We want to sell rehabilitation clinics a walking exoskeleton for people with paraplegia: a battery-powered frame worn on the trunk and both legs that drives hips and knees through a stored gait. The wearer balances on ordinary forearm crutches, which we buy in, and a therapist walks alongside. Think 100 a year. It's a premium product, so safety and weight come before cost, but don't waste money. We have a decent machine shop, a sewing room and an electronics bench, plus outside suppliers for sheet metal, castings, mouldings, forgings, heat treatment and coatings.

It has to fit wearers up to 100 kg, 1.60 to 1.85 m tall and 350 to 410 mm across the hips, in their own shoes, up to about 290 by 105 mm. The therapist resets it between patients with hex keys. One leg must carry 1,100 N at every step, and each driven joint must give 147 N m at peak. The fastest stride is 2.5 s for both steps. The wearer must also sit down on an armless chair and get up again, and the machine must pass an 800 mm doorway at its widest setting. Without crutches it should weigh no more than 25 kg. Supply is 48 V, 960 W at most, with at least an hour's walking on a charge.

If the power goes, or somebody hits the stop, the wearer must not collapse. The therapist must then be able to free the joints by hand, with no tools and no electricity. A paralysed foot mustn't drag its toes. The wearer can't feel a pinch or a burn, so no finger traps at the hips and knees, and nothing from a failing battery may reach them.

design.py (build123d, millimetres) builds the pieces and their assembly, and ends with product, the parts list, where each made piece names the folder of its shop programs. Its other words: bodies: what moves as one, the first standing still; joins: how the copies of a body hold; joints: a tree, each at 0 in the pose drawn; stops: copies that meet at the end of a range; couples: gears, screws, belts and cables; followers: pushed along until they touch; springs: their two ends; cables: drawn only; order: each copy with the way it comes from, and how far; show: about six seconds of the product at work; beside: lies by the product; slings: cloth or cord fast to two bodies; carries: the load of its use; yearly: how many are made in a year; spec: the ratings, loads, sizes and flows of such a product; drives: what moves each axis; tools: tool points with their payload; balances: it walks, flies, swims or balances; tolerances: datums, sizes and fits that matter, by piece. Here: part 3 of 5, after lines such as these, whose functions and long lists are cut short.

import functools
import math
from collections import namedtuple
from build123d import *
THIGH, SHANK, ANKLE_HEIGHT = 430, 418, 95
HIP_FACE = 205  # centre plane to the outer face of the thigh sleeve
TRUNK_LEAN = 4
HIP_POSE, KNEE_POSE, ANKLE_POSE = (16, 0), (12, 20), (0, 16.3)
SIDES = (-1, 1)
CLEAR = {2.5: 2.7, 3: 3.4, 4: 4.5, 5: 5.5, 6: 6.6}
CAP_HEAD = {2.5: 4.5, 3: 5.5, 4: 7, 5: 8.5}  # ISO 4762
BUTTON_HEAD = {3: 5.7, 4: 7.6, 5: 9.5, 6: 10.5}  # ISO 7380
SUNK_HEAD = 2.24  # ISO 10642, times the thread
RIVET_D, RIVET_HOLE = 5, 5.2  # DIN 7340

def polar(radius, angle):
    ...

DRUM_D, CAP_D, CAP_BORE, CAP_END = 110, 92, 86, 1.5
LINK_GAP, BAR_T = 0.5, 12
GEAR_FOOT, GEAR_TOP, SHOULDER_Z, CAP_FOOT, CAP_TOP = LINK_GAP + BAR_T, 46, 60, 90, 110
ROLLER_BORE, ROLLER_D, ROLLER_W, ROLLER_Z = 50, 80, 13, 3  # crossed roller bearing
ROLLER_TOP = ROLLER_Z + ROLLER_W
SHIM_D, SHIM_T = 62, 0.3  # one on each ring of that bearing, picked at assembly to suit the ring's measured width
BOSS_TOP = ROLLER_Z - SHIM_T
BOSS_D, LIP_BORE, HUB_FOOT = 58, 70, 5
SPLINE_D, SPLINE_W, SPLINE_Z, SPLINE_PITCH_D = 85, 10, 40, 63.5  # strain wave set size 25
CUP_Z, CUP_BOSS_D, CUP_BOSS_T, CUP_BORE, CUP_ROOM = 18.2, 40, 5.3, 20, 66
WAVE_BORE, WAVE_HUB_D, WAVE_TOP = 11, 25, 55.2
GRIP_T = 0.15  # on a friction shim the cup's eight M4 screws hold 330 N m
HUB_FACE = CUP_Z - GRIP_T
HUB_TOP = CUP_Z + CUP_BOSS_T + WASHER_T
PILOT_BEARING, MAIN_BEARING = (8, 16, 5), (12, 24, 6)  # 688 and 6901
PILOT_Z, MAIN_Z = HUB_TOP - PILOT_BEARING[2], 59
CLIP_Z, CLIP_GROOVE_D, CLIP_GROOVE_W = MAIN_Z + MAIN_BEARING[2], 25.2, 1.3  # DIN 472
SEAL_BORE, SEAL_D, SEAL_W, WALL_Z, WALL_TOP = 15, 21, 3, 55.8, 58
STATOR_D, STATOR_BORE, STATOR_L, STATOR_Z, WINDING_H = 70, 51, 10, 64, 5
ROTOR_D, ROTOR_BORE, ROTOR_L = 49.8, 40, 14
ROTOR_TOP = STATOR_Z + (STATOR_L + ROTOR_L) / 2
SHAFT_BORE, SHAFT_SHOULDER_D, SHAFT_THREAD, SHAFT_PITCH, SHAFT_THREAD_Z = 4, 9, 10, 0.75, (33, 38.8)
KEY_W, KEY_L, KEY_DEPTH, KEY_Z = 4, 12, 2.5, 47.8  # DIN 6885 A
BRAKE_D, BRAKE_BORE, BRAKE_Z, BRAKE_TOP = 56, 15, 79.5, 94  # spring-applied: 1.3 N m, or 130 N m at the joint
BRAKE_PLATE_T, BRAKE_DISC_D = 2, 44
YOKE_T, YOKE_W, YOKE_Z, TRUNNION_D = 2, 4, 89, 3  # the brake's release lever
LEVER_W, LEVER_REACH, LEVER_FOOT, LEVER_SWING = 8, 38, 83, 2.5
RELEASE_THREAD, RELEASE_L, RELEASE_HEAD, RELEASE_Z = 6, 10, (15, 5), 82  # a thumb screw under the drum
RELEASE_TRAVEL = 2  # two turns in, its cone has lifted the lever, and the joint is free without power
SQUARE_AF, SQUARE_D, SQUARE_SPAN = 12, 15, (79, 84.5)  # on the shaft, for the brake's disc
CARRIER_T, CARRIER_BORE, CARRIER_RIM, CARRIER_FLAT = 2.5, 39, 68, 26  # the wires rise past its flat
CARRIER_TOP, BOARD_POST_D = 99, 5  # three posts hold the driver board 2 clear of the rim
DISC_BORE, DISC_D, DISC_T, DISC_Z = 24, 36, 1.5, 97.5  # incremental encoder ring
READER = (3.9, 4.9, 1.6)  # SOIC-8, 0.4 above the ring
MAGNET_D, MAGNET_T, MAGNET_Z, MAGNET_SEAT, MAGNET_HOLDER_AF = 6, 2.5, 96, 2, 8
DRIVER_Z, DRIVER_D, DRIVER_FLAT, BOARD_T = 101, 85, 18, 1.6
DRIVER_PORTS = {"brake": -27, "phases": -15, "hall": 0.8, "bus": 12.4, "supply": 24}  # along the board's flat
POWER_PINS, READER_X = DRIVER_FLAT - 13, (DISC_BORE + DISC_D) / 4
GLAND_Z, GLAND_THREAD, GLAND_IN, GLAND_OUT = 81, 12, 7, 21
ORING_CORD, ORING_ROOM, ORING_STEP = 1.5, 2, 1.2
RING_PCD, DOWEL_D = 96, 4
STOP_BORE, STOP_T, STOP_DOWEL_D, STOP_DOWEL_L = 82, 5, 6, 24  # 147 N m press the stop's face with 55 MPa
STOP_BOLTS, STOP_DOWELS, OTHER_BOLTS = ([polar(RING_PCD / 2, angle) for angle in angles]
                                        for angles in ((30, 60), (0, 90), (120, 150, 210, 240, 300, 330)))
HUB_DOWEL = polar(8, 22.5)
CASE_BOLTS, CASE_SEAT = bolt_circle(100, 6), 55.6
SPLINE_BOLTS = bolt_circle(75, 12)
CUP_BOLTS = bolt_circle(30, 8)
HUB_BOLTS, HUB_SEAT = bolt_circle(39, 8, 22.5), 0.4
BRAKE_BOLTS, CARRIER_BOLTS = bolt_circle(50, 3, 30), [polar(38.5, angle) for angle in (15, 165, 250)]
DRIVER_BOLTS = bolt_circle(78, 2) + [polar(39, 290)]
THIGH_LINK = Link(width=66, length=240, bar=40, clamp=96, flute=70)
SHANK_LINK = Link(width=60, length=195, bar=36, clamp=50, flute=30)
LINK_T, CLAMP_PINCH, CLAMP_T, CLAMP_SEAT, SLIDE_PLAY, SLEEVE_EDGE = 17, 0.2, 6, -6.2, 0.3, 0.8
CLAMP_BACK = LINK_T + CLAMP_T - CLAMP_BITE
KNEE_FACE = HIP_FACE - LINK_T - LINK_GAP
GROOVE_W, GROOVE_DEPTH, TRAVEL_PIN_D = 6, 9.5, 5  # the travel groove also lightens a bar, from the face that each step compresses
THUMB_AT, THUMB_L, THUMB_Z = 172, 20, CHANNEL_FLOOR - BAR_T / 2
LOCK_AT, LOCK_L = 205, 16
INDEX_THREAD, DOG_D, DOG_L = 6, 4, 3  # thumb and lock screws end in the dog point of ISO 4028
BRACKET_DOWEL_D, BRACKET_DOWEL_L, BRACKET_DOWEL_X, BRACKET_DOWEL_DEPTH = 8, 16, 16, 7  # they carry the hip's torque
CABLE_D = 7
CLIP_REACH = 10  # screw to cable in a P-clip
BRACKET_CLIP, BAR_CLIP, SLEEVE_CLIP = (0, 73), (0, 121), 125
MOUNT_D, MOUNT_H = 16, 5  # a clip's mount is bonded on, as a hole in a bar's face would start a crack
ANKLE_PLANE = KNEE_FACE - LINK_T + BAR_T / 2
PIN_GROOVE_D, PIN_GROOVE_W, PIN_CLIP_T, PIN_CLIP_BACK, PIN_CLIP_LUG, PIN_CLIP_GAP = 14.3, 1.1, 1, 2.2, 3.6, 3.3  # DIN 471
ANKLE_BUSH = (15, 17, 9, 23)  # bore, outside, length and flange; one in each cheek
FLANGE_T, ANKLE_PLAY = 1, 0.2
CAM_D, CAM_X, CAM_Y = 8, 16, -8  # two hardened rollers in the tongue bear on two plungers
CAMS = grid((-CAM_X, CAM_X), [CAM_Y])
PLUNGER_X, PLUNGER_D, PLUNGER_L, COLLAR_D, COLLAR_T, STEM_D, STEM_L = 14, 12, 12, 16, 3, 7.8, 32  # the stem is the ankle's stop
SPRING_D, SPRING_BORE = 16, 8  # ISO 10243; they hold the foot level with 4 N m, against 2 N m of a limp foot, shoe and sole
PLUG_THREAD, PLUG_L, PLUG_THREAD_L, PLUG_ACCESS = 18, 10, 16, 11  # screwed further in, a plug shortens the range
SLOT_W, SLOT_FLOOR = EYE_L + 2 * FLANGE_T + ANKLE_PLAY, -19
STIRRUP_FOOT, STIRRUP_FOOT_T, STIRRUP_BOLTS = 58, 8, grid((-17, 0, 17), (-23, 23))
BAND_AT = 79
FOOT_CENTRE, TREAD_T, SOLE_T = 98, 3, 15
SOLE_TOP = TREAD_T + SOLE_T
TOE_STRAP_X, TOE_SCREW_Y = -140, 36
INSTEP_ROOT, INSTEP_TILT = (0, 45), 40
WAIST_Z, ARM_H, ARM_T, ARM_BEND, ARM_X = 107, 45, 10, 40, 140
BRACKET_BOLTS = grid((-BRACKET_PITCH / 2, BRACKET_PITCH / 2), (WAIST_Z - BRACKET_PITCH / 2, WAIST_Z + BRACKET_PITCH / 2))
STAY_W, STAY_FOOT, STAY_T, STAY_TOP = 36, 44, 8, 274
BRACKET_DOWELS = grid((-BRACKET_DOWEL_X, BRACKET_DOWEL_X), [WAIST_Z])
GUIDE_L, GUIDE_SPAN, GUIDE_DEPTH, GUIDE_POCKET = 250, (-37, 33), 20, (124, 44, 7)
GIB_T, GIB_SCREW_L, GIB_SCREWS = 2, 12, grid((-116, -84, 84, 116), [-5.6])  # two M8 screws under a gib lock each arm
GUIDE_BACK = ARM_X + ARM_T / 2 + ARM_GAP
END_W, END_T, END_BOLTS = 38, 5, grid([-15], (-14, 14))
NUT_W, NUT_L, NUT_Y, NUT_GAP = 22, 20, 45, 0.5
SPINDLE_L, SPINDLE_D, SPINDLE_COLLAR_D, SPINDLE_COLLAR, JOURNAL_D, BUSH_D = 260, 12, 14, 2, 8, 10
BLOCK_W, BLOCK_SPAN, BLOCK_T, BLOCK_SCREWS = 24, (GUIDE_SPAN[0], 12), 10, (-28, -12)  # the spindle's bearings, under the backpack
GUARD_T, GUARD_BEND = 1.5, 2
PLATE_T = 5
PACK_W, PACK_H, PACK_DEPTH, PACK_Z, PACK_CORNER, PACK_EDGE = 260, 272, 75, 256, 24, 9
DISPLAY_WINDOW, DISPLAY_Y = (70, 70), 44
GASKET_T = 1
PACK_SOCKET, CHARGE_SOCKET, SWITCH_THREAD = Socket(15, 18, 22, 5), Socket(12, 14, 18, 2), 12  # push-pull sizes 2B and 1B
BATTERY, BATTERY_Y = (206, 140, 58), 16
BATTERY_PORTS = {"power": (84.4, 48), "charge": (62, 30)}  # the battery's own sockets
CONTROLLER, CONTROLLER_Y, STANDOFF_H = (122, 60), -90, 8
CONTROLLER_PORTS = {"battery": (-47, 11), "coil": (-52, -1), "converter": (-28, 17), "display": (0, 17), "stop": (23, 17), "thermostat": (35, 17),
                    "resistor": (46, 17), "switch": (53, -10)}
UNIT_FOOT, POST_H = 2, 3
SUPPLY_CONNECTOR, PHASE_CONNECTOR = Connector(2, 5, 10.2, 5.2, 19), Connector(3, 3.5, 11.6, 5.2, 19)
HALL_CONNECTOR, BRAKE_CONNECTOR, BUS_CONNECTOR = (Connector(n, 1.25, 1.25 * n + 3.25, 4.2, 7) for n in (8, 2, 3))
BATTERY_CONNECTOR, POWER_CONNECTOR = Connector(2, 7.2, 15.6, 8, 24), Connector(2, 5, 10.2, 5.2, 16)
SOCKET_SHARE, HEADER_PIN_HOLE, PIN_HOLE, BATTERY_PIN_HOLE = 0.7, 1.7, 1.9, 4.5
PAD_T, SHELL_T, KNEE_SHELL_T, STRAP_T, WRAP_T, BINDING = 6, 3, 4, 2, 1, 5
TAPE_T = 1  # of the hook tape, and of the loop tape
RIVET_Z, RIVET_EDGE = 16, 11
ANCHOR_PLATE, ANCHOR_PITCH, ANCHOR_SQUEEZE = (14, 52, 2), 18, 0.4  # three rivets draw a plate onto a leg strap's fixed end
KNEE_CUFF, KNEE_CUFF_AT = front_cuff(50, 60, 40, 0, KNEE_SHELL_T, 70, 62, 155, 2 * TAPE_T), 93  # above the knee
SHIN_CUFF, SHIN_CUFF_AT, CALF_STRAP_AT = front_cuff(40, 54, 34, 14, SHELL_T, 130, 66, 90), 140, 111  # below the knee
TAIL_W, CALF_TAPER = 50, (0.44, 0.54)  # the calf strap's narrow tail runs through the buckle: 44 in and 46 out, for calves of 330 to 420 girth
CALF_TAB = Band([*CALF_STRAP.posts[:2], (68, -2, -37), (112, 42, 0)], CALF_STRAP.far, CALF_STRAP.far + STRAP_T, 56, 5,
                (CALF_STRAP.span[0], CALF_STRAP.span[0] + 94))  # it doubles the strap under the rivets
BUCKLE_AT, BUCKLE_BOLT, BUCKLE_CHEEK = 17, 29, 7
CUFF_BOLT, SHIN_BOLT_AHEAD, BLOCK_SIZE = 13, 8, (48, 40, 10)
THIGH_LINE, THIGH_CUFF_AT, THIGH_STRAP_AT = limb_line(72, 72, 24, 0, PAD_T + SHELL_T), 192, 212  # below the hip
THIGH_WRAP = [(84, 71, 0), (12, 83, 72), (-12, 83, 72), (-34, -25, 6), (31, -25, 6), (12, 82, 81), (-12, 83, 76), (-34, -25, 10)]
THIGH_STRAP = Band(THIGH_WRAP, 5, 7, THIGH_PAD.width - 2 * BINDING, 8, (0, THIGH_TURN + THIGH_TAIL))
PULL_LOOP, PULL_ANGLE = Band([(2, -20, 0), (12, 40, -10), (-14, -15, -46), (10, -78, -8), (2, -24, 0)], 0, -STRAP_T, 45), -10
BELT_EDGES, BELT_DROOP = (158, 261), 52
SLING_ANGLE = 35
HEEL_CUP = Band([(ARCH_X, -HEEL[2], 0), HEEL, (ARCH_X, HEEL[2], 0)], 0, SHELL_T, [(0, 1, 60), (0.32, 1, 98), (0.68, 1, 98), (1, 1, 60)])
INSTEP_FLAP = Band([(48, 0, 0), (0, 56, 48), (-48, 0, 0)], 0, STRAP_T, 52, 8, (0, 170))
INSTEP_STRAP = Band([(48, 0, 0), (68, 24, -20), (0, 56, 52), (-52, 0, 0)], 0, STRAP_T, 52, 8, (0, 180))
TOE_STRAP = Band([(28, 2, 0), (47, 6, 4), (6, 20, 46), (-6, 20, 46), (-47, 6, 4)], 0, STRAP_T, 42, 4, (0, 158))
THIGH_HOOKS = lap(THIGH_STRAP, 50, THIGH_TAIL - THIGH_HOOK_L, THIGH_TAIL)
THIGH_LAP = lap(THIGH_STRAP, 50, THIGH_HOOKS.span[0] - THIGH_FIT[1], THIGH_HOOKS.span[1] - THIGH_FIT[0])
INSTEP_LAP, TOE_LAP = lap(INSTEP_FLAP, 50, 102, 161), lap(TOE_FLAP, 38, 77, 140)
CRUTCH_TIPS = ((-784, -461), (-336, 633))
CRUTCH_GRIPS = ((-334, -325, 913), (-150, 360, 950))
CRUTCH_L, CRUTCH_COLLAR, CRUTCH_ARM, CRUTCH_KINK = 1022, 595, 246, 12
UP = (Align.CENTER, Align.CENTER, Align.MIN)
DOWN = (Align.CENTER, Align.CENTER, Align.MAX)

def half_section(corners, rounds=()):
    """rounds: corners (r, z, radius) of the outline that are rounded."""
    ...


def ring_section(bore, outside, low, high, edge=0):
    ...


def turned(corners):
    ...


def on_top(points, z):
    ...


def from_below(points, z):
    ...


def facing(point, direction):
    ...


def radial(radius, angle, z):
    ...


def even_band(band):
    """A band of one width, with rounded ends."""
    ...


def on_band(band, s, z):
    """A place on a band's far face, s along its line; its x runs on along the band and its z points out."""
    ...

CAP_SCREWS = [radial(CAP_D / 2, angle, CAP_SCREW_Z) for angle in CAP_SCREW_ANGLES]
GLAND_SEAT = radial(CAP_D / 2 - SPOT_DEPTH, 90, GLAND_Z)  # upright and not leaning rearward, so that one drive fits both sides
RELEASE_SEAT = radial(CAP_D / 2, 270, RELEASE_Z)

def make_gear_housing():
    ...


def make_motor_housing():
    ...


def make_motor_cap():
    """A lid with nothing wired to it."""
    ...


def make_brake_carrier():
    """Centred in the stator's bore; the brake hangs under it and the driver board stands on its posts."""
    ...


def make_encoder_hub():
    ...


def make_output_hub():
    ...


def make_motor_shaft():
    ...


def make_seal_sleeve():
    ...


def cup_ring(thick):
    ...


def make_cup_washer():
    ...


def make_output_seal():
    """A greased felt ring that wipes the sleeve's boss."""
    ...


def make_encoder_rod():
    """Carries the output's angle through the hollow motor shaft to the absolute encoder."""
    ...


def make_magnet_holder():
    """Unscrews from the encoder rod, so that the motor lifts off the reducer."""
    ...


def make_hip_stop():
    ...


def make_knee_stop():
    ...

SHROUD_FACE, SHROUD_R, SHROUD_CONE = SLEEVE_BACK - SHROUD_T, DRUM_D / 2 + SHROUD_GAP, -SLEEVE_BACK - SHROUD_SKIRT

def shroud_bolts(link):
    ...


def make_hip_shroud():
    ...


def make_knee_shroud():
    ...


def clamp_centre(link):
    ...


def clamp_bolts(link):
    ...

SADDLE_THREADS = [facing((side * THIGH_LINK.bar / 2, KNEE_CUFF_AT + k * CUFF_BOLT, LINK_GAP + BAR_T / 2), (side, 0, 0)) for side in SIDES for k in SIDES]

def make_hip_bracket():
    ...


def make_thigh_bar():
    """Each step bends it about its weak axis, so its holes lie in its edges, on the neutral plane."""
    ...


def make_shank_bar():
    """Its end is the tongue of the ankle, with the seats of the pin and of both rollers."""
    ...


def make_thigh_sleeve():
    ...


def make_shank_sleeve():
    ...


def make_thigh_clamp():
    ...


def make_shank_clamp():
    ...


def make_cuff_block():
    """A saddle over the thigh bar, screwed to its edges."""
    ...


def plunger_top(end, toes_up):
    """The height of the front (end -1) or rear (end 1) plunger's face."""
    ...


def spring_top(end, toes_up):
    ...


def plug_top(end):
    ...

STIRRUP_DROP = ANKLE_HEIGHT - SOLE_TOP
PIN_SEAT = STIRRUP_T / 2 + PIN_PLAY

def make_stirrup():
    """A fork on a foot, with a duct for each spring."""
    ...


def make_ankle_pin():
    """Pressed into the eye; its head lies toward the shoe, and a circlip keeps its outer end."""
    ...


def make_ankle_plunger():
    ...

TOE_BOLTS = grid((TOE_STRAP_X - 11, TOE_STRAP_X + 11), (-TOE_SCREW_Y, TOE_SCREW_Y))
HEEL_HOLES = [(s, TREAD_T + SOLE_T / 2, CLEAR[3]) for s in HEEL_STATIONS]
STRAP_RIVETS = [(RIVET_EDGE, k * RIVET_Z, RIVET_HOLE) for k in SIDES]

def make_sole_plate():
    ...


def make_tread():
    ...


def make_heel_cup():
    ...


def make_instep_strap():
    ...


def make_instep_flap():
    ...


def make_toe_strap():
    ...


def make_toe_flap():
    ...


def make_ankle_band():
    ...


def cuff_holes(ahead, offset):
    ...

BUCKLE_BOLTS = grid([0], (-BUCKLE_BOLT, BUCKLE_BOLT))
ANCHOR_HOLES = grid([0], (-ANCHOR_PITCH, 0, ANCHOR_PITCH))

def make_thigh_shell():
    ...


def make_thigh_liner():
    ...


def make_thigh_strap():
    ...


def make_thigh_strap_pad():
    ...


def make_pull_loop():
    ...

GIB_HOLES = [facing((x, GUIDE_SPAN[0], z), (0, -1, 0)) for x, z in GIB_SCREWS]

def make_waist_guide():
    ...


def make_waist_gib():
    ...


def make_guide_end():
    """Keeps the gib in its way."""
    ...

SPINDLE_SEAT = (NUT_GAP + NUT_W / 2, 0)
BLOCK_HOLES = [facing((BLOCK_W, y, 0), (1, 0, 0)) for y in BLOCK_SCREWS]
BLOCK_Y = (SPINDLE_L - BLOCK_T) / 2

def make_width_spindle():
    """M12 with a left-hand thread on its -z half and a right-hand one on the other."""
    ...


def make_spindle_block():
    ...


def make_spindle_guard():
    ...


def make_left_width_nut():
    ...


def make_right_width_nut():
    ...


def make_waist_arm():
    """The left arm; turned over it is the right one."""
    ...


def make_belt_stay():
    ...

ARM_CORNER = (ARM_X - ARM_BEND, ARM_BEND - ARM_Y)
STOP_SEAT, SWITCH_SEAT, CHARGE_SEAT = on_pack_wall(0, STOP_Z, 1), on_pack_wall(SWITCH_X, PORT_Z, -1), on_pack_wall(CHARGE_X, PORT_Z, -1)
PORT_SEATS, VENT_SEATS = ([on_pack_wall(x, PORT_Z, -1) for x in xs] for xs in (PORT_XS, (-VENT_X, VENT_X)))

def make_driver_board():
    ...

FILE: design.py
# ================================================================ bought pieces
def screw(outline, key, top):
    with BuildPart() as bolt:
        revolve(half_section(outline), Axis.Z)
        with BuildSketch(Plane.XY.offset(top)):
            RegularPolygon(key / 2, 6, major_radius=False)
        extrude(amount=-0.55 * key, mode=Mode.SUBTRACT)
    return bolt.part


@functools.cache
def cap_screw(d, length):
    head = CAP_HEAD[d] / 2
    return screw([(0, -length), (d / 2, -length, 0.12 * d), (d / 2, 0), (head, 0), (head, d, 0.1 * d), (0, d)], 0.8 * d, d)


@functools.cache
def button_screw(d, length):
    head, high = BUTTON_HEAD[d] / 2, 0.55 * d
    crown = [(head, 0), (head, 0.2 * high), (0.8 * head, 0.65 * high), (0.48 * head, high), (0, high)]
    return screw([(0, -length), (d / 2, -length, 0.12 * d), (d / 2, 0), *crown], 0.62 * d, high)


@functools.cache
def sunk_screw(d, length):
    head = SUNK_HEAD * d / 2
    return screw([(0, -length), (d / 2, -length, 0.1 * d), (d / 2, d / 2 - head), (head, 0), (0, 0)], 0.62 * d, 0)


def dowel(d, length, edge=0):
    return turned([(0, 0), (d / 2, 0, edge or 0.1 * d), (d / 2, length, edge or 0.1 * d), (0, length)])


def tube(bore, outside, length, edge=0):
    return turned(ring_section(bore, outside, 0, length, edge))


def hexagon_nut(thread, flats, high):
    with BuildPart() as nut:
        with BuildSketch():
            RegularPolygon(flats / 2, 6, major_radius=False)
            Circle(thread / 2, mode=Mode.SUBTRACT)
        extrude(amount=high)
    return nut.part


def inner_race(bore, outside, width):
    return tube(bore, bore + 0.32 * (outside - bore), width, 0.3)


def outer_race(bore, outside, width):
    return tube(bore + 0.32 * (outside - bore) + 0.1, outside, width, 0.3)


def make_roller_outer_ring():
    track, v, middle = 32.2, 3.5, ROLLER_W / 2
    return turned([(track + 0.2, 0), (ROLLER_D / 2, 0, 0.6), (ROLLER_D / 2, ROLLER_W, 0.6), (track + 0.2, ROLLER_W), (track + 0.2, middle + v - 0.2),
                   (track + v, middle), (track + 0.2, middle - v + 0.2)])


def make_roller_inner_ring():
    track, v, middle = 32.15, 3.5, ROLLER_W / 2
    return turned([(ROLLER_BORE / 2, 0, 0.6), (track - 0.2, 0), (track - 0.2, middle - v - 0.2), (track + v, middle), (track - 0.2, middle + v + 0.2),
                   (track - 0.2, ROLLER_W), (ROLLER_BORE / 2, ROLLER_W, 0.6)])


def make_circular_spline():
    with BuildPart() as ring:
        revolve(half_section(ring_section(SPLINE_PITCH_D + 0.1, SPLINE_D, 0, SPLINE_W, 0.6)), Axis.Z)
        with Locations(*SPLINE_BOLTS):
            Hole(CLEAR[4] / 2)
    return ring.part


def make_flexspline():
    r, boss, top = SPLINE_PITCH_D / 2 - 0.25, CUP_BOSS_D / 2, SPLINE_Z + SPLINE_W - CUP_Z
    with BuildPart() as cup:
        revolve(half_section([(CUP_BORE / 2, 0, 0.5), (boss, 0), (boss, 0.4), (r - 0.4, 0.4, 2.6), (r - 0.4, top - SPLINE_W - 0.8), (r, top - SPLINE_W), (r, top),
                              (r - 1.1, top), (r - 1.1, 1.1, 2.3), (boss, 1.1), (boss, CUP_BOSS_T), (CUP_BORE / 2, CUP_BOSS_T)]), Axis.Z)
        with Locations(*CUP_BOLTS):
            Hole(CLEAR[4] / 2)
    return cup.part


def make_wave_generator():
    top, high = SPLINE_W - 0.3, WAVE_TOP - SPLINE_Z
    with BuildPart() as plug:
        revolve(half_section([(WAVE_BORE / 2, 0), (30.2, 0, 0.5), (30.2, top), (27.8, top), (27.8, 7), (24.2, 7), (24.2, top), (WAVE_HUB_D / 2, top),
                              (WAVE_HUB_D / 2, high), (WAVE_BORE / 2, high)]), Axis.Z)
        Box(KEY_W, WAVE_BORE / 2 + 1.8, high, align=(Align.CENTER, Align.MIN, Align.MIN), mode=Mode.SUBTRACT)
    return plug.part


def make_stator():
    with BuildPart() as stack:
        add(tube(STATOR_BORE, STATOR_D, STATOR_L, 0.3))
        with PolarLocations(STATOR_BORE / 2, 18):
            Box(2.4, 1.2, STATOR_L, align=UP, mode=Mode.SUBTRACT)
        with Locations(Rot(180, 0, 0), Pos(0, 0, STATOR_L)):
            add(end_winding())
    return stack.part


def end_winding():
    with BuildPart() as winding:
        revolve(half_section([(26.8, 0), (33, 0), (33, WINDING_H, 1.5), (26.8, WINDING_H, 1.5)]), Axis.Z)
        with Locations((0, 0, 1.5)):
            with PolarLocations(30, 18):
                Box(9, 1, WINDING_H, align=UP, mode=Mode.SUBTRACT)
    return winding.part


def make_rotor():
    with BuildPart() as rotor:
        add(tube(ROTOR_BORE, ROTOR_D, ROTOR_L, 0.4))
        with PolarLocations(ROTOR_D / 2, 20):
            Box(5, 0.5, ROTOR_L, align=UP, mode=Mode.SUBTRACT)
    return rotor.part


def make_circlip():
    with BuildPart() as clip:
        with BuildSketch():
            Circle(CLIP_GROOVE_D / 2)
            with Locations((0, 0.4)):
                Circle(10.4, mode=Mode.SUBTRACT)
            Rectangle(5, CLIP_GROOVE_D, align=(Align.CENTER, Align.MIN), mode=Mode.SUBTRACT)
        extrude(amount=1.2)
    return clip.part


def make_ankle_circlip():
    inner = PIN_GROOVE_D / 2
    with BuildPart() as clip:
        with BuildSketch():
            with Locations((0, 0.2 * PIN_CLIP_BACK)):
                Circle(inner + 0.8 * PIN_CLIP_BACK)
            Rectangle(PIN_CLIP_GAP + 2 * PIN_CLIP_LUG, PIN_GROOVE_D, align=(Align.CENTER, Align.MAX))
            Circle(inner + PIN_CLIP_LUG, mode=Mode.INTERSECT)
            Circle(inner, mode=Mode.SUBTRACT)
            Rectangle(PIN_CLIP_GAP, PIN_GROOVE_D, align=(Align.CENTER, Align.MAX), mode=Mode.SUBTRACT)
            with Locations(*[polar(inner + PIN_CLIP_LUG / 2, 270 + 22 * k) for k in SIDES]):
                Circle(1.7 / 2, mode=Mode.SUBTRACT)
        extrude(amount=PIN_CLIP_T)
    return clip.part


def make_key():
    with BuildPart() as key:
        with BuildSketch(Plane.XZ):
            SlotOverall(KEY_L, KEY_W, rotation=90)
        extrude(amount=-KEY_W)
    return key.part


def o_ring(bore):
    with BuildPart() as ring:
        Torus((bore + ORING_CORD) / 2, ORING_CORD / 2)
    return ring.part


def lip_seal(bore, outside, width):
    return turned([(bore / 2, 0), (outside / 2, 0), (outside / 2, width), (outside / 2 - 1, width), (outside / 2 - 1, 1), (bore / 2 + 1, 1),
                   (bore / 2 + 0.7, width - 0.5), (bore / 2, width - 0.5)])


TRUNNIONS = [radial(BRAKE_D / 2, angle, YOKE_Z) for angle in (0, 180)]


def make_brake_body():
    """Coil, armature and end plate; with the coil off, springs press the armature onto the disc."""
    armature = BRAKE_Z + 2 * BRAKE_PLATE_T + 0.1
    with BuildPart() as body:
        revolve(half_section(ring_section(BRAKE_BORE + 5, BRAKE_D, BRAKE_Z, BRAKE_Z + BRAKE_PLATE_T, 0.3)), Axis.Z)
        revolve(half_section(ring_section(BRAKE_BORE + 5, BRAKE_D, armature, armature + BRAKE_PLATE_T, 0.3)), Axis.Z)
        revolve(half_section(ring_section(BRAKE_BORE, BRAKE_D, armature + BRAKE_PLATE_T, BRAKE_TOP, 0.3)), Axis.Z)
        with Locations(*on_top([(-x, -y) for x, y in BRAKE_BOLTS], BRAKE_Z)):
            Cylinder(2, 3 * BRAKE_PLATE_T, align=UP)
        with Locations(*on_top(BRAKE_BOLTS, BRAKE_TOP)):
            Cylinder(3 / 2, 8.4, align=DOWN, mode=Mode.SUBTRACT)
        with Locations(*TRUNNIONS):
            Cylinder(TRUNNION_D / 2 + 0.03, 2 * YOKE_T + 0.2, mode=Mode.SUBTRACT)
    return body.part


def make_brake_lever():
    """A yoke on two trunnions; lifted by its tab, it draws the armature off the disc."""
    inner = BRAKE_D / 2 + 0.4
    with BuildPart() as lever:
        with BuildSketch(Plane.XY.offset(YOKE_Z)):
            Circle(inner + YOKE_T)
            Circle(inner, mode=Mode.SUBTRACT)
            with Locations((0, TRUNNION_D)):
                Rectangle(DRUM_D, DRUM_D, align=(Align.CENTER, Align.MIN), mode=Mode.SUBTRACT)
        extrude(amount=YOKE_W / 2, both=True)
        with Locations(*TRUNNIONS):
            Cylinder(TRUNNION_D / 2, 2 * YOKE_T)
        with BuildSketch(Plane.YZ):
            Polygon((-inner - 0.5, YOKE_Z), (-LEVER_REACH, YOKE_Z), (-LEVER_REACH, LEVER_FOOT), (YOKE_T - LEVER_REACH, LEVER_FOOT),
                    (YOKE_T - LEVER_REACH, YOKE_Z - YOKE_T), (-inner - 0.5, YOKE_Z - YOKE_T), align=None)
        extrude(amount=LEVER_W / 2, both=True)
    return lever.part


def make_brake_disc():
    with BuildPart() as disc:
        with BuildSketch(Plane.XY.offset(BRAKE_Z + BRAKE_PLATE_T + 0.05)):
            Circle(BRAKE_DISC_D / 2)
            Rectangle(SQUARE_AF + 0.1, SQUARE_AF + 0.1, mode=Mode.SUBTRACT)
        extrude(amount=BRAKE_PLATE_T)
    return disc.part


def make_cable_gland():
    """Its sealing ring lies on z = 0."""
    r = GLAND_THREAD / 2
    with BuildPart() as gland:
        revolve(half_section([(0, -GLAND_IN), (r, -GLAND_IN, 0.7), (r, 0), (7.5, 0), (7.5, 1), (6.2, 1), (6.2, 13), (7.3, 13), (7.3, GLAND_OUT), (0, GLAND_OUT)]), Axis.Z)
        fillet(gland.edges().filter_by(GeomType.CIRCLE).sort_by(Axis.Z)[-1], 3)
        for low, high in ((1, 5), (6, 13)):
            with Locations((0, 0, low)):
                add(hexagon_nut(GLAND_THREAD, 15, high - low))
        Hole(CABLE_D / 2)
    return gland.part


def make_ankle_bush():
    """As pressed in; its flange lies on z = 0."""
    bore, outside, length, flange = ANKLE_BUSH
    return turned([(bore / 2 + 0.015, 0, 0.3), (flange / 2, 0), (flange / 2, FLANGE_T), (outside / 2 + 0.02, FLANGE_T), (outside / 2 + 0.02, length, 0.4),
                   (bore / 2 + 0.015, length)])


def make_spring_plug():
    return screw([(0, -PLUG_L), (PLUG_THREAD / 2, -PLUG_L, 0.9), (PLUG_THREAD / 2, 0, 0.9), (0, 0)], 8, 0)


def hook_tape(loops):
    return even_band(loops._replace(near=loops.far, far=loops.far + TAPE_T))


def block(length, width, high, corner):
    with BuildPart() as unit:
        with BuildSketch():
            RectangleRounded(length, width, corner)
        extrude(amount=high)
    return unit.part


PLUG_TOP, PLUG_NOSE, TAIL_R, TAIL_L = 39, 10, 2.5, 2.5
TAILS = [(-TAIL_R, 0), (TAIL_R, 0), (0, TAIL_R), (0, -TAIL_R), (0, 0)]


def socket(kind):
    """Keyed push-pull socket; its flange bears on z = 0."""
    r = kind.thread / 2
    with BuildPart() as body:
        revolve(half_section([(0, -kind.length), (r - 1.5, -kind.length), (r - 1.5, -14), (r, -14), (r, 0), (kind.flange / 2, 0), (kind.flange / 2, 2, 0.5),
                              (r - 1.5, 2), (r - 1.5, -PLUG_NOSE), (0, -PLUG_NOSE)]), Axis.Z)
        with Locations((r - 1.5, 0, 2)):
            Box(1.2, 1.6, 8, align=DOWN, mode=Mode.SUBTRACT)
        with Locations(*on_top(TAILS[:kind.poles], -kind.length)):
            Cylinder(0.7, TAIL_L, align=DOWN)
    return body.part


def make_plug():
    r = PACK_SOCKET.thread / 2
    with BuildPart() as plug:
        revolve(half_section([(0, -PLUG_NOSE), (r - 1.5, -PLUG_NOSE, 0.4), (r - 1.5, 2), (r, 2, 0.5), (r, 22), (r - 1, 23), (r - 1, 30), (4.5, PLUG_TOP), (0, PLUG_TOP)]), Axis.Z)
        with Locations((r - 1.6, 0, 2)):
            Box(1.2, 1.4, 7.5, align=DOWN)
    return plug.part


def poles(kind):
    return [kind.pitch * (n - (kind.poles - 1) / 2) for n in range(kind.poles)]


def connector(kind):
    """A keyed board socket with its plug in it; the wires leave along z."""
    with BuildPart() as pair:
        for less, length in ((0, SOCKET_SHARE * kind.length), (0.8, kind.length)):
            with BuildSketch() as section:
                Rectangle(kind.width - less, kind.thick - less)
                chamfer(section.vertices().group_by(Axis.X)[0], kind.thick / 4)
            extrude(amount=length)
    return pair.part


SWITCH_DEPTH, STOP_DEPTH, VENT_THREAD_L = 20, 30, 8


def make_power_switch():
    return turned([(0, -SWITCH_DEPTH), (5, -SWITCH_DEPTH), (5, -9), (6, -9), (6, 0), (7, 0), (7, 1.5, 0.5), (4.5, 1.5), (4.5, 3, 0.5), (0, 3)])


def make_vent():
    r = SWITCH_THREAD / 2
    with BuildPart() as vent:
        revolve(half_section([(r - 1.5, -VENT_THREAD_L), (r, -VENT_THREAD_L, 0.5), (r, 0), (8, 0), (8, 6, 1), (0, 6), (0, 4.5), (r - 1.5, 4.5)]), Axis.Z)
        Cylinder(r, 0.5, align=UP)  # the membrane
        with Locations(*[radial(r, angle, 2.8) for angle in range(0, 360, 60)]):
            Cylinder(1.5, r, mode=Mode.SUBTRACT)
    return vent.part


def make_stop_body():
    return turned([(0, -STOP_DEPTH), (7.5, -STOP_DEPTH), (7.5, -9.5), (8, -9.5), (8, 0), (10, 0), (10, 5, 1), (6.6, 5), (6.6, -4), (0, -4)])


def make_stop_head():
    with BuildPart() as head:
        Cylinder(6.5, 10, align=UP)
        with Locations((0, 0, 9)):
            Cylinder(15, 13, align=UP)
        fillet(head.edges().group_by(Axis.Z)[-1], 5)
    return head.part


def on_battery(port, kind):
    """A connector stands half sunk in the battery's lower face."""
    x, z = BATTERY_PORTS[port]
    return Pos(x, (kind.length - BATTERY[1]) / 2, z) * Rot(90, 0, 0)


def make_battery():
    with BuildPart() as battery:
        Box(*BATTERY, align=UP)
        fillet(battery.edges(), 4)
        for port, kind in (("power", BATTERY_CONNECTOR), ("charge", POWER_CONNECTOR)):
            with Locations(on_battery(port, kind)):
                add(connector(kind), mode=Mode.SUBTRACT)
    return battery.part


def flanged_unit(unit):
    """An electric unit on a foot with two screw holes, with its terminal posts on top."""
    with BuildPart() as body:
        add(block(unit.pitch + 8, min(unit.width, 16), UNIT_FOOT, 2))
        add(block(unit.length, unit.width, unit.high, 1.5))
        with Locations(*on_top(unit.posts, unit.high)):
            Cylinder(2, POST_H, align=UP)
        with GridLocations(unit.pitch, 0, 2, 1):
            Hole(CLEAR[3] / 2)
    return body.part


def make_display():
    """The frame is taped behind the window and the glass stands in it."""
    with BuildPart() as display:
        with Locations((0, 0, -4)):
            add(block(DISPLAY_WINDOW[0] + 14, DISPLAY_WINDOW[1] + 14, 4, 2))
        add(block(DISPLAY_WINDOW[0] - 1, DISPLAY_WINDOW[1] - 1, 2, 3.5))
    return display.part


def make_standoff():
    with BuildPart() as standoff:
        with BuildSketch():
            RegularPolygon(5.5 / 2, 6, major_radius=False)
        extrude(amount=STANDOFF_H)
        Cylinder(3 / 2, PLATE_T, align=DOWN)
        with Locations((0, 0, STANDOFF_H)):
            Cylinder(3 / 2, 6, align=DOWN, mode=Mode.SUBTRACT)
    return standoff.part


def knurled(outline, radius, low, high):
    with BuildPart() as knob:
        revolve(half_section(outline), Axis.Z)
        with Locations((0, 0, low)):
            with PolarLocations(radius + 0.4, 16):
                Cylinder(1.2, high - low, align=UP, mode=Mode.SUBTRACT)
    return knob.part


def set_screw(d, length):
    return screw([(0, -length), (d / 2, -length, d / 8), (d / 2, 0), (0, 0)], d / 2, 0)


def dog_point(length):
    return [(0, -length), (DOG_D / 2, -length, 0.4), (DOG_D / 2, DOG_L - length), (INDEX_THREAD / 2, DOG_L - length, 0.5), (INDEX_THREAD / 2, 0)]


def make_lock_screw():
    return screw([*dog_point(LOCK_L), (0, 0)], INDEX_THREAD / 2, 0)


def make_thumb_screw():
    return knurled([*dog_point(THUMB_L), (6, 0), (6, 10), (12, 10), (12, 15), (0, 15)], 12, 10, 15)


def make_release_screw():
    r, (head, high), tip = RELEASE_THREAD / 2, RELEASE_HEAD, 0.3
    return knurled([(0, -RELEASE_L), (tip, -RELEASE_L), (r, r - tip - RELEASE_L), (r, 0), (head / 2, 0), (head / 2, high), (0, high)], head / 2, 0, high)


def make_clip_mount():
    """A tapped boss on a round foot; the clip lies on z = 0."""
    return turned([(2, 0), (2, -MOUNT_H), (MOUNT_D / 2, -MOUNT_H), (MOUNT_D / 2, 1 - MOUNT_H), (4, 1 - MOUNT_H, 0.8), (4, 0)])


def make_cable_clip():
    """P-clip: the screw is on the z axis and the cable runs along y."""
    r = CABLE_D / 2 + 0.2
    with BuildPart() as clip:
        with BuildSketch(Plane.XZ):
            with Locations((-5, 0)):
                Rectangle(CLIP_REACH + 5, 2, align=(Align.MIN, Align.MIN))
            with Locations((CLIP_REACH, r + 1)):
                Circle(r + 1)
                Circle(r, mode=Mode.SUBTRACT)
        extrude(amount=5, both=True)
        Hole(CLEAR[4] / 2)
    return clip.part


def make_buckle():
    """Cam buckle, screwed down on z = 0. The strap runs along x between its cheeks, and the lever bites into it."""
    with BuildPart() as buckle:
        with Locations(*BUCKLE_BOLTS):
            add(block(28, BUCKLE_CHEEK, 12, 3))
        with BuildSketch(Plane.XZ):
            Polygon((-9, STRAP_T - 0.5), (-1, STRAP_T - 0.5), (3, 6), (22, 6), (22, 9), (-4, 14), (-12, 9), align=None)
        extrude(amount=TAIL_W / 2, both=True)
        with Locations((-5, 0, 8)):
            Cylinder(2.5, 2 * BUCKLE_BOLT + BUCKLE_CHEEK + 3, rotation=(90, 0, 0))
        with Locations(*BUCKLE_BOLTS):
            Cylinder(4 / 2, 7, align=UP, mode=Mode.SUBTRACT)
    return buckle.part


def rivet(stack):
    """A tubular rivet as set; its flange bears on z = 0."""
    r, grip = RIVET_D / 2, stack + 0.1
    return turned([(r - 0.5, 0.5, 0.3), (r - 0.5, -grip - 0.8, 0.3), (3.5, -grip - 0.8, 0.3), (3.5, -grip), (r, -grip), (r, 0), (3.75, 0), (3.75, 0.5)])


def make_crutch_ferrule():
    with BuildPart() as ferrule:
        revolve(half_section([(0, 0), (20, 0), (20, 12), (15, 24), (14, 46), (9.5, 46), (9.5, 12), (0, 12)]), Axis.Z)
    return ferrule.part


def make_crutch_shaft():
    """Two telescoped tubes with their collar and the row of holes for the length pin."""
    c = CRUTCH_COLLAR
    with BuildPart() as shaft:
        revolve(half_section([(0, 12), (9.5, 12), (9.5, c - 85), (12, c - 85), (12, c - 8), (16, c - 8), (16, c), (11.5, c), (11.5, CRUTCH_L - 70), (0, CRUTCH_L - 70)]), Axis.Z)
        with Locations(*[radial(11.5, 180, c + 25 * k) for k in range(1, 11)]):
            Cylinder(3.5, 6, mode=Mode.SUBTRACT)
    return shaft.part


def make_crutch_top():
    """Hand grip, forearm tube and open cuff, about the top of the shaft; the grip points along -x."""
    forearm = Rot(0, CRUTCH_KINK, 0)
    with BuildPart() as top:
        revolve(half_section([(0, -70), (12.5, -70), (16, -20), (16, 8), (0, 8)]), Axis.Z)
        with Locations(Rot(0, -98, 0)):
            add(turned([(0, 0), (13, 0), (13, 25), (17, 70), (15, 118), (19, 126, 3), (0, 128)]))
        with Locations(forearm):
            add(turned([(0, 0), (14, 0), (14, 68), (17, 68), (17, 76), (13, 76), (13, 125), (11, 125), (11, 165), (14, 165), (16, CRUTCH_ARM - 18),
                        (20, CRUTCH_ARM - 8), (20, CRUTCH_ARM + 8), (11, CRUTCH_ARM + 18), (0, CRUTCH_ARM + 18)]))
        with BuildSketch(Plane(forearm).offset(CRUTCH_ARM - 44)):
            with Locations((-58, 0)):
                Circle(48)
                Circle(44, mode=Mode.SUBTRACT)
                Rectangle(60, 30, align=(Align.MAX, Align.CENTER), mode=Mode.SUBTRACT)
        extrude(amount=48)
    return top.part


# ================================================================ places
HIP_Z = ANKLE_HEIGHT + SHANK + THIGH * math.cos(math.radians(HIP_POSE[0] - TRUNK_LEAN))
TRUNK = Pos(0, 0, HIP_Z) * Rot(0, -TRUNK_LEAN, 0)
THIGHS = [TRUNK * Rot(0, angle, 0) for angle in HIP_POSE]
KNEES = [thigh * Pos(0, 0, -THIGH) for thigh in THIGHS]
SHANKS = [knee * Rot(0, -angle, 0) for knee, angle in zip(KNEES, KNEE_POSE)]
ANKLES = [shank * Pos(0, 0, -SHANK) for shank in SHANKS]
FEET = [ankle * Rot(0, angle, 0) for ankle, angle in zip(ANKLES, ANKLE_POSE)]


def outward(frames, y):
    """On each leg, so far from the centre plane: z points outward and y up the link."""
    return [frame * Pos(0, side * y, 0) * Rot(0, 0, 90 + 90 * side) * Rot(90, 0, 0) for frame, side in zip(frames, SIDES)]


def inward(frames, y, z):
    """On each leg: x points rearward and y inward."""
    return [frame * Pos(0, side * y, z) * Rot(90 + 90 * side, 0, 0) for frame, side in zip(frames, SIDES)]


def behind(x, z, way=1):
    return TRUNK * Location(Plane((x, 0, z), x_dir=(0, way, 0), z_dir=(way, 0, 0)))


def at(frames, *spots):
    return [frame * spot for frame in frames for spot in spots]


def lift(frames, z):
    return at(frames, Pos(0, 0, z))


def handed(frames, spots):
    """spots(k) gives places on an outward frame, where k is the sign of its rearward x."""
    return [frame * spot for frame, side in zip(frames, SIDES) for spot in spots(-side)]


def crutch_place(tip, grip):
    axis = (Vector(grip) - Vector(*tip)).normalized()
    rear = Vector(1, 0, 0) - axis * axis.X
    return Location(Plane((*tip, 20 * math.hypot(axis.X, axis.Y)), x_dir=rear, z_dir=axis))


def by_stop(spots, z):
    return [case * place for case, hand in zip(CASES, STOP_HANDS) for place in from_below([(hand * x, y) for x, y in spots], z)]


HIP_CASES, KNEE_CASES = outward([TRUNK, TRUNK], HIP_FACE), outward(KNEES, KNEE_FACE)
THIGH_TOPS, SHANK_TOPS = outward(THIGHS, HIP_FACE), outward(SHANKS, KNEE_FACE)
CASES, OUTPUTS = HIP_CASES + KNEE_CASES, THIGH_TOPS + SHANK_TOPS
THIGH_CLAMPS = at(THIGH_TOPS, Pos(0, -clamp_centre(THIGH_LINK), -CLAMP_BACK))
SHANK_CLAMPS = handed(SHANK_TOPS, lambda k: [Pos(0, -clamp_centre(SHANK_LINK), -CLAMP_BACK) * Rot(0, 0, 90 - 90 * k)])
CLAMP_SCREWS = [place for frames, link in ((THIGH_CLAMPS, THIGH_LINK), (SHANK_CLAMPS, SHANK_LINK))
                for place in at(frames, *on_top(clamp_bolts(link), CLAMP_BACK + CLAMP_SEAT))]
CUFF_SCREWS = [place for frames, ahead in ((THIGH_CLAMPS, 0), (SHANK_CLAMPS, SHIN_BOLT_AHEAD))
               for place in at(frames, *from_below(cuff_holes(ahead, 0), -SHELL_T))]
LOCK_SCREWS, THUMB_SCREWS = (handed(frames, lambda k: [facing((-k * (link.bar / 2 + length - DOG_L), -down, THUMB_Z), (-k, 0, 0))])
                             for frames, link, length, down in ((THIGH_TOPS, THIGH_LINK, LOCK_L, LOCK_AT), (SHANK_TOPS, SHANK_LINK, THUMB_L, THUMB_AT)))
STOP_HANDS = (1, -1, -1, 1)  # of each drive: 1 where its sleeve flexes toward -x
STOPS = [case * Pos(0, 0, LINK_GAP - STOP_T / 2) * Rot(0, 90 - 90 * hand, 0) for case, hand in zip(CASES, STOP_HANDS)]
SHROUD_SCREWS = [place for frames, link in ((THIGH_TOPS, THIGH_LINK), (SHANK_TOPS, SHANK_LINK)) for place in at(frames, *from_below(shroud_bolts(link), SHROUD_FACE))]
RELEASES = lift(at(CASES, RELEASE_SEAT), RELEASE_TRAVEL)
THIGH_CUFFS = inward(THIGHS, HIP_FACE - CLAMP_BACK, -THIGH_CUFF_AT)
THIGH_STRAPS = inward(THIGHS, HIP_FACE - CLAMP_BACK, -THIGH_STRAP_AT)
PULL_LOOPS = [strap * Pos(*THIGH_WRAP[5][:2]) * Rot(0, 0, PULL_ANGLE) * Pos(THIGH_WRAP[5][2] + THIGH_STRAP.far, 0) * Rot(-90 * side, 0, 0)
              for strap, side in zip(THIGH_STRAPS, SIDES)]
KNEE_CUFFS = inward(KNEES, HIP_FACE - LINK_T - BLOCK_SIZE[2], KNEE_CUFF_AT)
SHIN_CUFFS = inward(SHANKS, KNEE_FACE - CLAMP_BACK, -SHIN_CUFF_AT)
CALF_STRAPS = inward(SHANKS, KNEE_FACE - CLAMP_BACK, -CALF_STRAP_AT)
BUCKLES = at(CALF_STRAPS, on_band(SHIN_CUFF.shell, BUCKLE_AT, 0))
TONGUES, FORKS = ([frame * Pos(0, side * ANKLE_PLANE, 0) * Rot(90, 0, 0) for frame, side in zip(frames, SIDES)] for frames in (ANKLES, FEET))
ANKLE_BUSHES = at(FORKS, *[Rot(angle, 0, 0) * Pos(0, 0, SLOT_W / 2 - FLANGE_T) for angle in (0, 180)])
ANKLE_PINS = outward(ANKLES, ANKLE_PLANE)
DUCTS = [(fork * Pos(end * PLUNGER_X, 0) * Rot(-90, 0, 0), end, angle) for fork, angle in zip(FORKS, ANKLE_POSE) for end in SIDES]
SHANK_BARS = outward(ANKLES, KNEE_FACE - LINK_T - LINK_GAP)
SHOES = [foot * Pos(0, side * FOOT_CENTRE, -ANKLE_HEIGHT) for foot, side in zip(FEET, SIDES)]
INSTEPS = at(SHOES, Pos(INSTEP_ROOT[0], 0, INSTEP_ROOT[1]) * Rot(0, -INSTEP_TILT, 0) * Location(Plane.YZ))
TOES = at(SHOES, Pos(TOE_STRAP_X, 0, SOLE_TOP) * Location(Plane.YZ))
INSTEP_STRAPS, INSTEP_FLAPS, TOE_STRAPS, TOE_FLAPS = ([frame * Rot(0, 90 + 90 * side * k, 0) for frame, side in zip(frames, SIDES)]
                                                      for frames in (INSTEPS, TOES) for k in (1, -1))
RIVET_SEATS = [at(frames, *[on_band(strap, s, z) for s, z, d in STRAP_RIVETS]) for frames, strap in ((INSTEP_STRAPS, INSTEP_STRAP), (INSTEP_FLAPS, INSTEP_FLAP))]
KNEE_ANCHORS, CALF_ANCHORS = (lift(at(frames, on_band(strap, RIVET_EDGE, 0)), -ANCHOR_SQUEEZE) for frames, strap in ((KNEE_CUFFS, KNEE_CUFF.strap), (CALF_STRAPS, CALF_TAB)))
ANCHOR_GRIP, ANCHOR_SEATS = ANCHOR_PLATE[2] + STRAP_T - ANCHOR_SQUEEZE, on_top(ANCHOR_HOLES, ANCHOR_PLATE[2])

SADDLES, SADDLE_SCREWS = at(KNEE_CASES, Pos(0, KNEE_CUFF_AT, LINK_GAP)), lift(at(KNEE_CASES, *SADDLE_THREADS), (BLOCK_SIZE[0] - THIGH_LINK.bar) / 2)
BELT_CLOSURE = TRUNK * Pos(0, 0, sum(BELT_EDGES) / 2 - BELT_DROOP)
ARMS = inward([TRUNK, TRUNK], 0, WAIST_Z)
GUIDE, GUARD = behind(GUIDE_BACK, WAIST_Z), TRUNK * Pos(GUIDE_BACK + PLATE_T, 0, WAIST_Z) * Rot(90, 0, 0)
SPINDLE, SPINDLE_BLOCKS = GUARD * Pos(*SPINDLE_SEAT) * Rot(180, 0, 0), [GUARD * Pos(0, 0, -side * BLOCK_Y) for side in SIDES]
GUIDE_ENDS = at(ARMS, Pos(GUIDE_BACK, -GUIDE_L / 2) * Rot(90, 0, 0))
SEAT_STRAPS = [TRUNK * Pos(ARM_CORNER[0], -side * ARM_CORNER[1]) * Rot(0, 0, side * (90 - SLING_ANGLE)) * Rot(90, 0, 0) for side in SIDES]
PACK = behind(GUIDE_BACK + PLATE_T, PACK_Z)
CRADLE = PACK * Pos(0, BATTERY_Y) * Rot(0, 0, 90)
SOCKET_SEATS, PANEL_SEATS = at([PACK], *PORT_SEATS), at([PACK], SWITCH_SEAT, CHARGE_SEAT, *VENT_SEATS)
STOP_BUTTON_AT, SWITCH_AT, CHARGE_AT, *PORTS_AT = lift([STOP_SEAT, SWITCH_SEAT, CHARGE_SEAT, *PORT_SEATS], GASKET_T)
GLANDS, SOCKETS = at(CASES, GLAND_SEAT), at([PACK], *PORTS_AT)
CLIPS = (at(HIP_CASES, Pos(*BRACKET_CLIP, GEAR_FOOT + MOUNT_H) * Rot(0, 0, -90))
         + handed(KNEE_CASES, lambda k: [Pos(*BAR_CLIP, GEAR_FOOT + MOUNT_H) * Rot(0, 0, 90 - 90 * k)])
         + handed(THIGH_TOPS, lambda k: [Location(Plane((-k * THIGH_LINK.width / 2, -SLEEVE_CLIP, THUMB_Z), x_dir=(0, 0, 1), z_dir=(-k, 0, 0)))]))
BOARD = PACK * Pos(0, CONTROLLER_Y, STANDOFF_H)
CRUTCHES = [crutch_place(tip, grip) for tip, grip in zip(CRUTCH_TIPS, CRUTCH_GRIPS)]


def put(piece, places):
    return [place * piece for place in places]


def on_driver(kind, port):
    return Pos(DRIVER_PORTS[port], DRIVER_FLAT - SOCKET_SHARE * kind.length, DRIVER_Z + BOARD_T + kind.thick / 2) * Rot(-90, 0, 0)


def on_controller(kind, *ports):
    return put(connector(kind), at([BOARD], *on_top([CONTROLLER_PORTS.get(port, port) for port in ports], BOARD_T)))


def ankle_spring(duct, end, angle):
    return duct * Pos(0, 0, plug_top(end)) * tube(SPRING_BORE, SPRING_D, spring_top(end, angle) - plug_top(end))


if __name__ == "__main__":
    assembly = Compound(children=[
        GUIDE * make_waist_guide(),  # Waist guide-1
        TRUNK * Pos(ARM_X, 0, WAIST_Z - ARM_H / 2) * make_waist_gib(),  # Waist gib-1
        *put(set_screw(8, GIB_SCREW_L), lift(at([GUIDE], *GIB_HOLES), GUIDE_SPAN[0] + ARM_H / 2 + GIB_T + GIB_SCREW_L)),  # Gib screw
        *put(make_guide_end(), GUIDE_ENDS),  # Guide end
        *put(button_screw(4, 12), at(GUIDE_ENDS, *on_top(END_BOLTS, END_T))),  # Guide end screw
        *put(make_spindle_block(), SPINDLE_BLOCKS),  # Spindle block
        *put(tube(JOURNAL_D, BUSH_D + 0.04, BLOCK_T, 0.3), at(SPINDLE_BLOCKS, Pos(*SPINDLE_SEAT, -BLOCK_T / 2))),  # Spindle bush
        GUARD * make_spindle_guard(),  # Spindle guard-1
        *put(button_screw(4, 30), lift(at(SPINDLE_BLOCKS, *BLOCK_HOLES), GUARD_T)),  # Guard screw
        SPINDLE * make_width_spindle(),  # Width spindle-1
        SPINDLE * Pos(0, 0, -NUT_Y) * make_left_width_nut(),  # Left width nut-1
        SPINDLE * Pos(0, 0, NUT_Y) * make_right_width_nut(),  # Right width nut-1
        *put(make_waist_arm(), ARMS),  # Waist arm
        *put(dowel(BRACKET_DOWEL_D, BRACKET_DOWEL_L), at(HIP_CASES, *on_top(BRACKET_DOWELS, LINK_GAP - ARM_T))),  # Bracket dowel
        *put(make_belt_stay(), lift(HIP_CASES, LINK_GAP - ARM_T - STAY_T)),  # Belt stay
        *put(make_hip_bracket(), HIP_CASES),  # Hip bracket
        *put(button_screw(6, 30), at(HIP_CASES, *on_top(BRACKET_BOLTS, GEAR_FOOT))),  # Bracket screw

        *put(make_gear_housing(), CASES),  # Gear housing
        *put(make_motor_housing(), CASES),  # Motor housing
        *put(make_motor_cap(), CASES),  # Motor cap
        *put(make_roller_outer_ring(), lift(CASES, ROLLER_Z)),  # Output bearing outer ring
        *put(make_roller_inner_ring(), lift(OUTPUTS, ROLLER_Z)),  # Output bearing inner ring
        *put(tube(ROLLER_BORE, SHIM_D, SHIM_T), lift(OUTPUTS, BOSS_TOP)),  # Bearing shim
        *put(tube(LIP_BORE, ROLLER_D - 0.2, SHIM_T), lift(CASES, ROLLER_TOP)),  # Outer shim
        *put(make_output_seal(), lift(CASES, LINK_GAP)),  # Output seal
        *put(make_output_hub(), OUTPUTS),  # Output hub
        *put(make_circular_spline(), lift(CASES, SPLINE_Z)),  # Circular spline
        *put(cup_ring(GRIP_T), lift(OUTPUTS, HUB_FACE)),  # Friction shim
        *put(make_flexspline(), lift(OUTPUTS, CUP_Z)),  # Flexspline
        *put(make_wave_generator(), lift(CASES, SPLINE_Z)),  # Wave generator
        *put(make_cup_washer(), lift(OUTPUTS, CUP_Z + CUP_BOSS_T)),  # Cup washer
        *put(o_ring(SPLINE_D), lift(CASES, GEAR_TOP - ORING_STEP / 2)),  # Case O-ring
        *put(o_ring(CAP_BORE), lift(CASES, CAP_FOOT + ORING_STEP / 2)),  # Cap O-ring
        *put(make_motor_shaft(), CASES),  # Motor shaft
        *put(make_key(), at(CASES, Pos(0, WAVE_BORE / 2 - KEY_DEPTH, KEY_Z))),  # Shaft key
        *put(hexagon_nut(SHAFT_THREAD, 16, 5), lift(CASES, SPLINE_Z - 5)),  # Shaft nut
        *put(make_seal_sleeve(), CASES),  # Seal sleeve
        *put(lip_seal(SEAL_BORE, SEAL_D, SEAL_W), at(CASES, *from_below([(0, 0)], WALL_Z + SEAL_W))),  # Shaft seal
        *put(outer_race(*MAIN_BEARING), lift(CASES, MAIN_Z)),  # Main bearing outer ring
        *put(inner_race(*MAIN_BEARING), lift(CASES, MAIN_Z)),  # Main bearing inner ring
        *put(outer_race(*PILOT_BEARING), lift(OUTPUTS, PILOT_Z)),  # Pilot bearing outer ring
        *put(inner_race(*PILOT_BEARING), lift(CASES, PILOT_Z)),  # Pilot bearing inner ring
        *put(make_circlip(), lift(CASES, CLIP_Z)),  # Circlip
        *put(make_stator(), lift(CASES, STATOR_Z)),  # Stator
        *put(make_rotor(), lift(CASES, ROTOR_TOP - ROTOR_L)),  # Rotor
        *put(make_brake_body(), CASES),  # Brake body
        *put(make_brake_disc(), CASES),  # Brake disc
        *put(make_brake_lever(), CASES),  # Brake lever
        *put(make_release_screw(), RELEASES),  # Release screw
        *put(make_brake_carrier(), CASES),  # Brake carrier
        *put(sunk_screw(3, 10), at(CASES, *on_top(BRAKE_BOLTS, BRAKE_TOP + CARRIER_T), *on_top(CARRIER_BOLTS, CARRIER_TOP))),  # Brake screw
        *put(make_encoder_hub(), CASES),  # Encoder hub
        *put(tube(DISC_BORE, DISC_D, DISC_T, 0.3), lift(CASES, DISC_Z)),  # Incremental encoder ring
        *put(block(*READER, 0.2), at(CASES, *from_below([(READER_X, 0)], DRIVER_Z))),  # Incremental encoder reader
        *put(make_encoder_rod(), lift(OUTPUTS, HUB_FOOT)),  # Encoder rod
        *put(make_magnet_holder(), OUTPUTS),  # Magnet holder
        *put(dowel(MAGNET_D, MAGNET_T, 0.2), lift(OUTPUTS, MAGNET_Z)),  # Absolute encoder magnet
        *put(block(4.4, 5, 1.2, 0.2), at(CASES, *from_below([(0, 0)], DRIVER_Z))),  # Absolute encoder reader
        *put(make_driver_board(), lift(CASES, DRIVER_Z)),  # Driver board
        *put(connector(SUPPLY_CONNECTOR), at(CASES, on_driver(SUPPLY_CONNECTOR, "supply"))),  # Supply connector
        *put(connector(PHASE_CONNECTOR), at(CASES, on_driver(PHASE_CONNECTOR, "phases"))),  # Phase connector
        *put(connector(HALL_CONNECTOR), at(CASES, on_driver(HALL_CONNECTOR, "hall"))),  # Hall connector
        *put(connector(BUS_CONNECTOR), at(CASES, on_driver(BUS_CONNECTOR, "bus"))),  # Bus connector
        *put(connector(BRAKE_CONNECTOR), at(CASES, on_driver(BRAKE_CONNECTOR, "brake"))),  # Brake connector
        *put(cap_screw(2.5, 6), at(CASES, *on_top(DRIVER_BOLTS, DRIVER_Z + BOARD_T))),  # Driver screw
        *put(cap_screw(4, 20), at(CASES, *on_top(SPLINE_BOLTS, SPLINE_Z + SPLINE_W))),  # Spline screw
        *put(cap_screw(4, 16), at(OUTPUTS, *on_top(CUP_BOLTS, HUB_TOP))),  # Cup screw
        *put(cap_screw(4, 20), at(CASES, *on_top(CASE_BOLTS, CASE_SEAT))),  # Case screw
        *put(sunk_screw(3, 8), at(CASES, *CAP_SCREWS)),  # Cap screw
        *put(sunk_screw(5, 20), by_stop(OTHER_BOLTS, LINK_GAP)),  # Ring screw
        *put(cap_screw(5, 16), at(OUTPUTS, *from_below(HUB_BOLTS, HUB_SEAT))),  # Hub screw
        *put(dowel(DOWEL_D, 12), at(OUTPUTS, Pos(*HUB_DOWEL, HUB_FOOT - 6))),  # Hub dowel
        *put(make_hip_stop(), STOPS[:2]),  # Hip stop
        *put(make_knee_stop(), STOPS[2:]),  # Knee stop
        *put(dowel(STOP_DOWEL_D, STOP_DOWEL_L), by_stop(STOP_DOWELS, LINK_GAP - STOP_T + STOP_DOWEL_L)),  # Stop dowel
        *put(button_screw(5, 25), by_stop(STOP_BOLTS, LINK_GAP - STOP_T)),  # Stop screw
        *put(make_hip_shroud(), THIGH_TOPS),  # Hip shroud
        *put(make_knee_shroud(), SHANK_TOPS),  # Knee shroud
        *put(sunk_screw(3, 8), SHROUD_SCREWS),  # Shroud screw
        *put(make_cable_gland(), GLANDS),  # Cable gland

        *put(make_thigh_sleeve(), THIGH_TOPS),  # Thigh sleeve
        *put(make_thigh_bar(), KNEE_CASES),  # Thigh bar
        *put(make_thigh_clamp(), THIGH_CLAMPS),  # Thigh clamp
        *put(make_shank_sleeve(), SHANK_TOPS),  # Shank sleeve
        *put(make_shank_bar(), SHANK_BARS),  # Shank bar
        *put(make_shank_clamp(), SHANK_CLAMPS),  # Shank clamp
        *put(cap_screw(5, 16), CLAMP_SCREWS),  # Clamp screw
        *put(dowel(TRAVEL_PIN_D, 8), THIGH_CLAMPS + SHANK_CLAMPS),  # Travel pin
        *put(make_thumb_screw(), THUMB_SCREWS),  # Thumb screw
        *put(make_lock_screw(), LOCK_SCREWS),  # Lock screw
        *put(make_cable_clip(), CLIPS),  # Cable clip
        *put(make_clip_mount(), CLIPS[:4]),  # Clip mount
        *put(button_screw(4, 6), lift(CLIPS[:4], 2)),  # Mount screw
        *put(button_screw(4, 8), lift(CLIPS[4:], 2)),  # Clip screw

        *put(dowel(CAM_D, BAR_T, 0.4), at(TONGUES, *on_top(CAMS, -BAR_T / 2))),  # Ankle roller
        *put(make_ankle_pin(), ANKLE_PINS),  # Ankle pin
        *put(make_ankle_circlip(), lift(ANKLE_PINS, PIN_SEAT + PIN_GROOVE_W - PIN_CLIP_T)),  # Ankle circlip
        *put(make_ankle_band(), inward(ANKLES, ANKLE_PLANE, BAND_AT)),  # Ankle band
        *put(make_stirrup(), FORKS),  # Stirrup
        *put(make_ankle_bush(), ANKLE_BUSHES),  # Ankle bush
        *put(make_ankle_plunger(), [duct * Pos(0, 0, plunger_top(end, angle)) for duct, end, angle in DUCTS]),  # Ankle plunger
        ankle_spring(*DUCTS[0]),  # Left front ankle spring-1
        ankle_spring(*DUCTS[1]),  # Left rear ankle spring-1
        ankle_spring(*DUCTS[2]),  # Right front ankle spring-1
        ankle_spring(*DUCTS[3]),  # Right rear ankle spring-1
        *put(make_spring_plug(), [duct * Pos(0, 0, plug_top(end) - PLUG_L) * Rot(180, 0, 0) for duct, end, angle in DUCTS]),  # Spring plug
        *put(button_screw(5, 16), at(FORKS, *[facing((x, STIRRUP_FOOT_T - STIRRUP_DROP, z), (0, 1, 0)) for x, z in STIRRUP_BOLTS])),  # Stirrup screw
        *put(make_sole_plate(), inward(FEET, FOOT_CENTRE, TREAD_T + SOLE_T / 2 - ANKLE_HEIGHT)),  # Sole plate
        *put(make_tread(), inward(FEET, FOOT_CENTRE, TREAD_T / 2 - ANKLE_HEIGHT)),  # Tread
        *put(make_heel_cup(), SHOES),  # Heel cup
        *put(button_screw(3, 8), at(SHOES, *[on_band(HEEL_CUP, s, z) for s, z, d in HEEL_HOLES])),  # Heel screw
        *put(make_instep_strap(), INSTEP_STRAPS),  # Instep strap
        *put(make_instep_flap(), INSTEP_FLAPS),  # Instep flap
        *put(even_band(INSTEP_LAP), INSTEP_FLAPS),  # Instep loop tape
        *put(hook_tape(INSTEP_LAP), INSTEP_FLAPS),  # Instep hook tape
        *put(make_toe_strap(), TOE_STRAPS),  # Toe strap
        *put(make_toe_flap(), TOE_FLAPS),  # Toe flap
        *put(even_band(TOE_LAP), TOE_FLAPS),  # Toe loop tape
        *put(hook_tape(TOE_LAP), TOE_FLAPS),  # Toe hook tape
        *put(button_screw(4, 8), at(SHOES, *on_top(TOE_BOLTS, SOLE_TOP + TOE_STRAP.far))),  # Toe strap screw

        *put(make_thigh_shell(), THIGH_CUFFS),  # Thigh shell
        *put(make_thigh_liner(), THIGH_CUFFS),  # Thigh liner
        *put(make_thigh_strap_pad(), THIGH_STRAPS),  # Thigh strap pad
        *put(make_thigh_strap(), THIGH_STRAPS),  # Thigh strap
        *put(even_band(THIGH_LAP), THIGH_STRAPS),  # Thigh loop tape
        *put(hook_tape(THIGH_HOOKS), THIGH_STRAPS),  # Thigh hook tape
        *put(make_pull_loop(), PULL_LOOPS),  # Pull loop
        *put(make_cuff_block(), SADDLES),  # Cuff block
        *put(button_screw(5, 12), SADDLE_SCREWS),  # Saddle screw
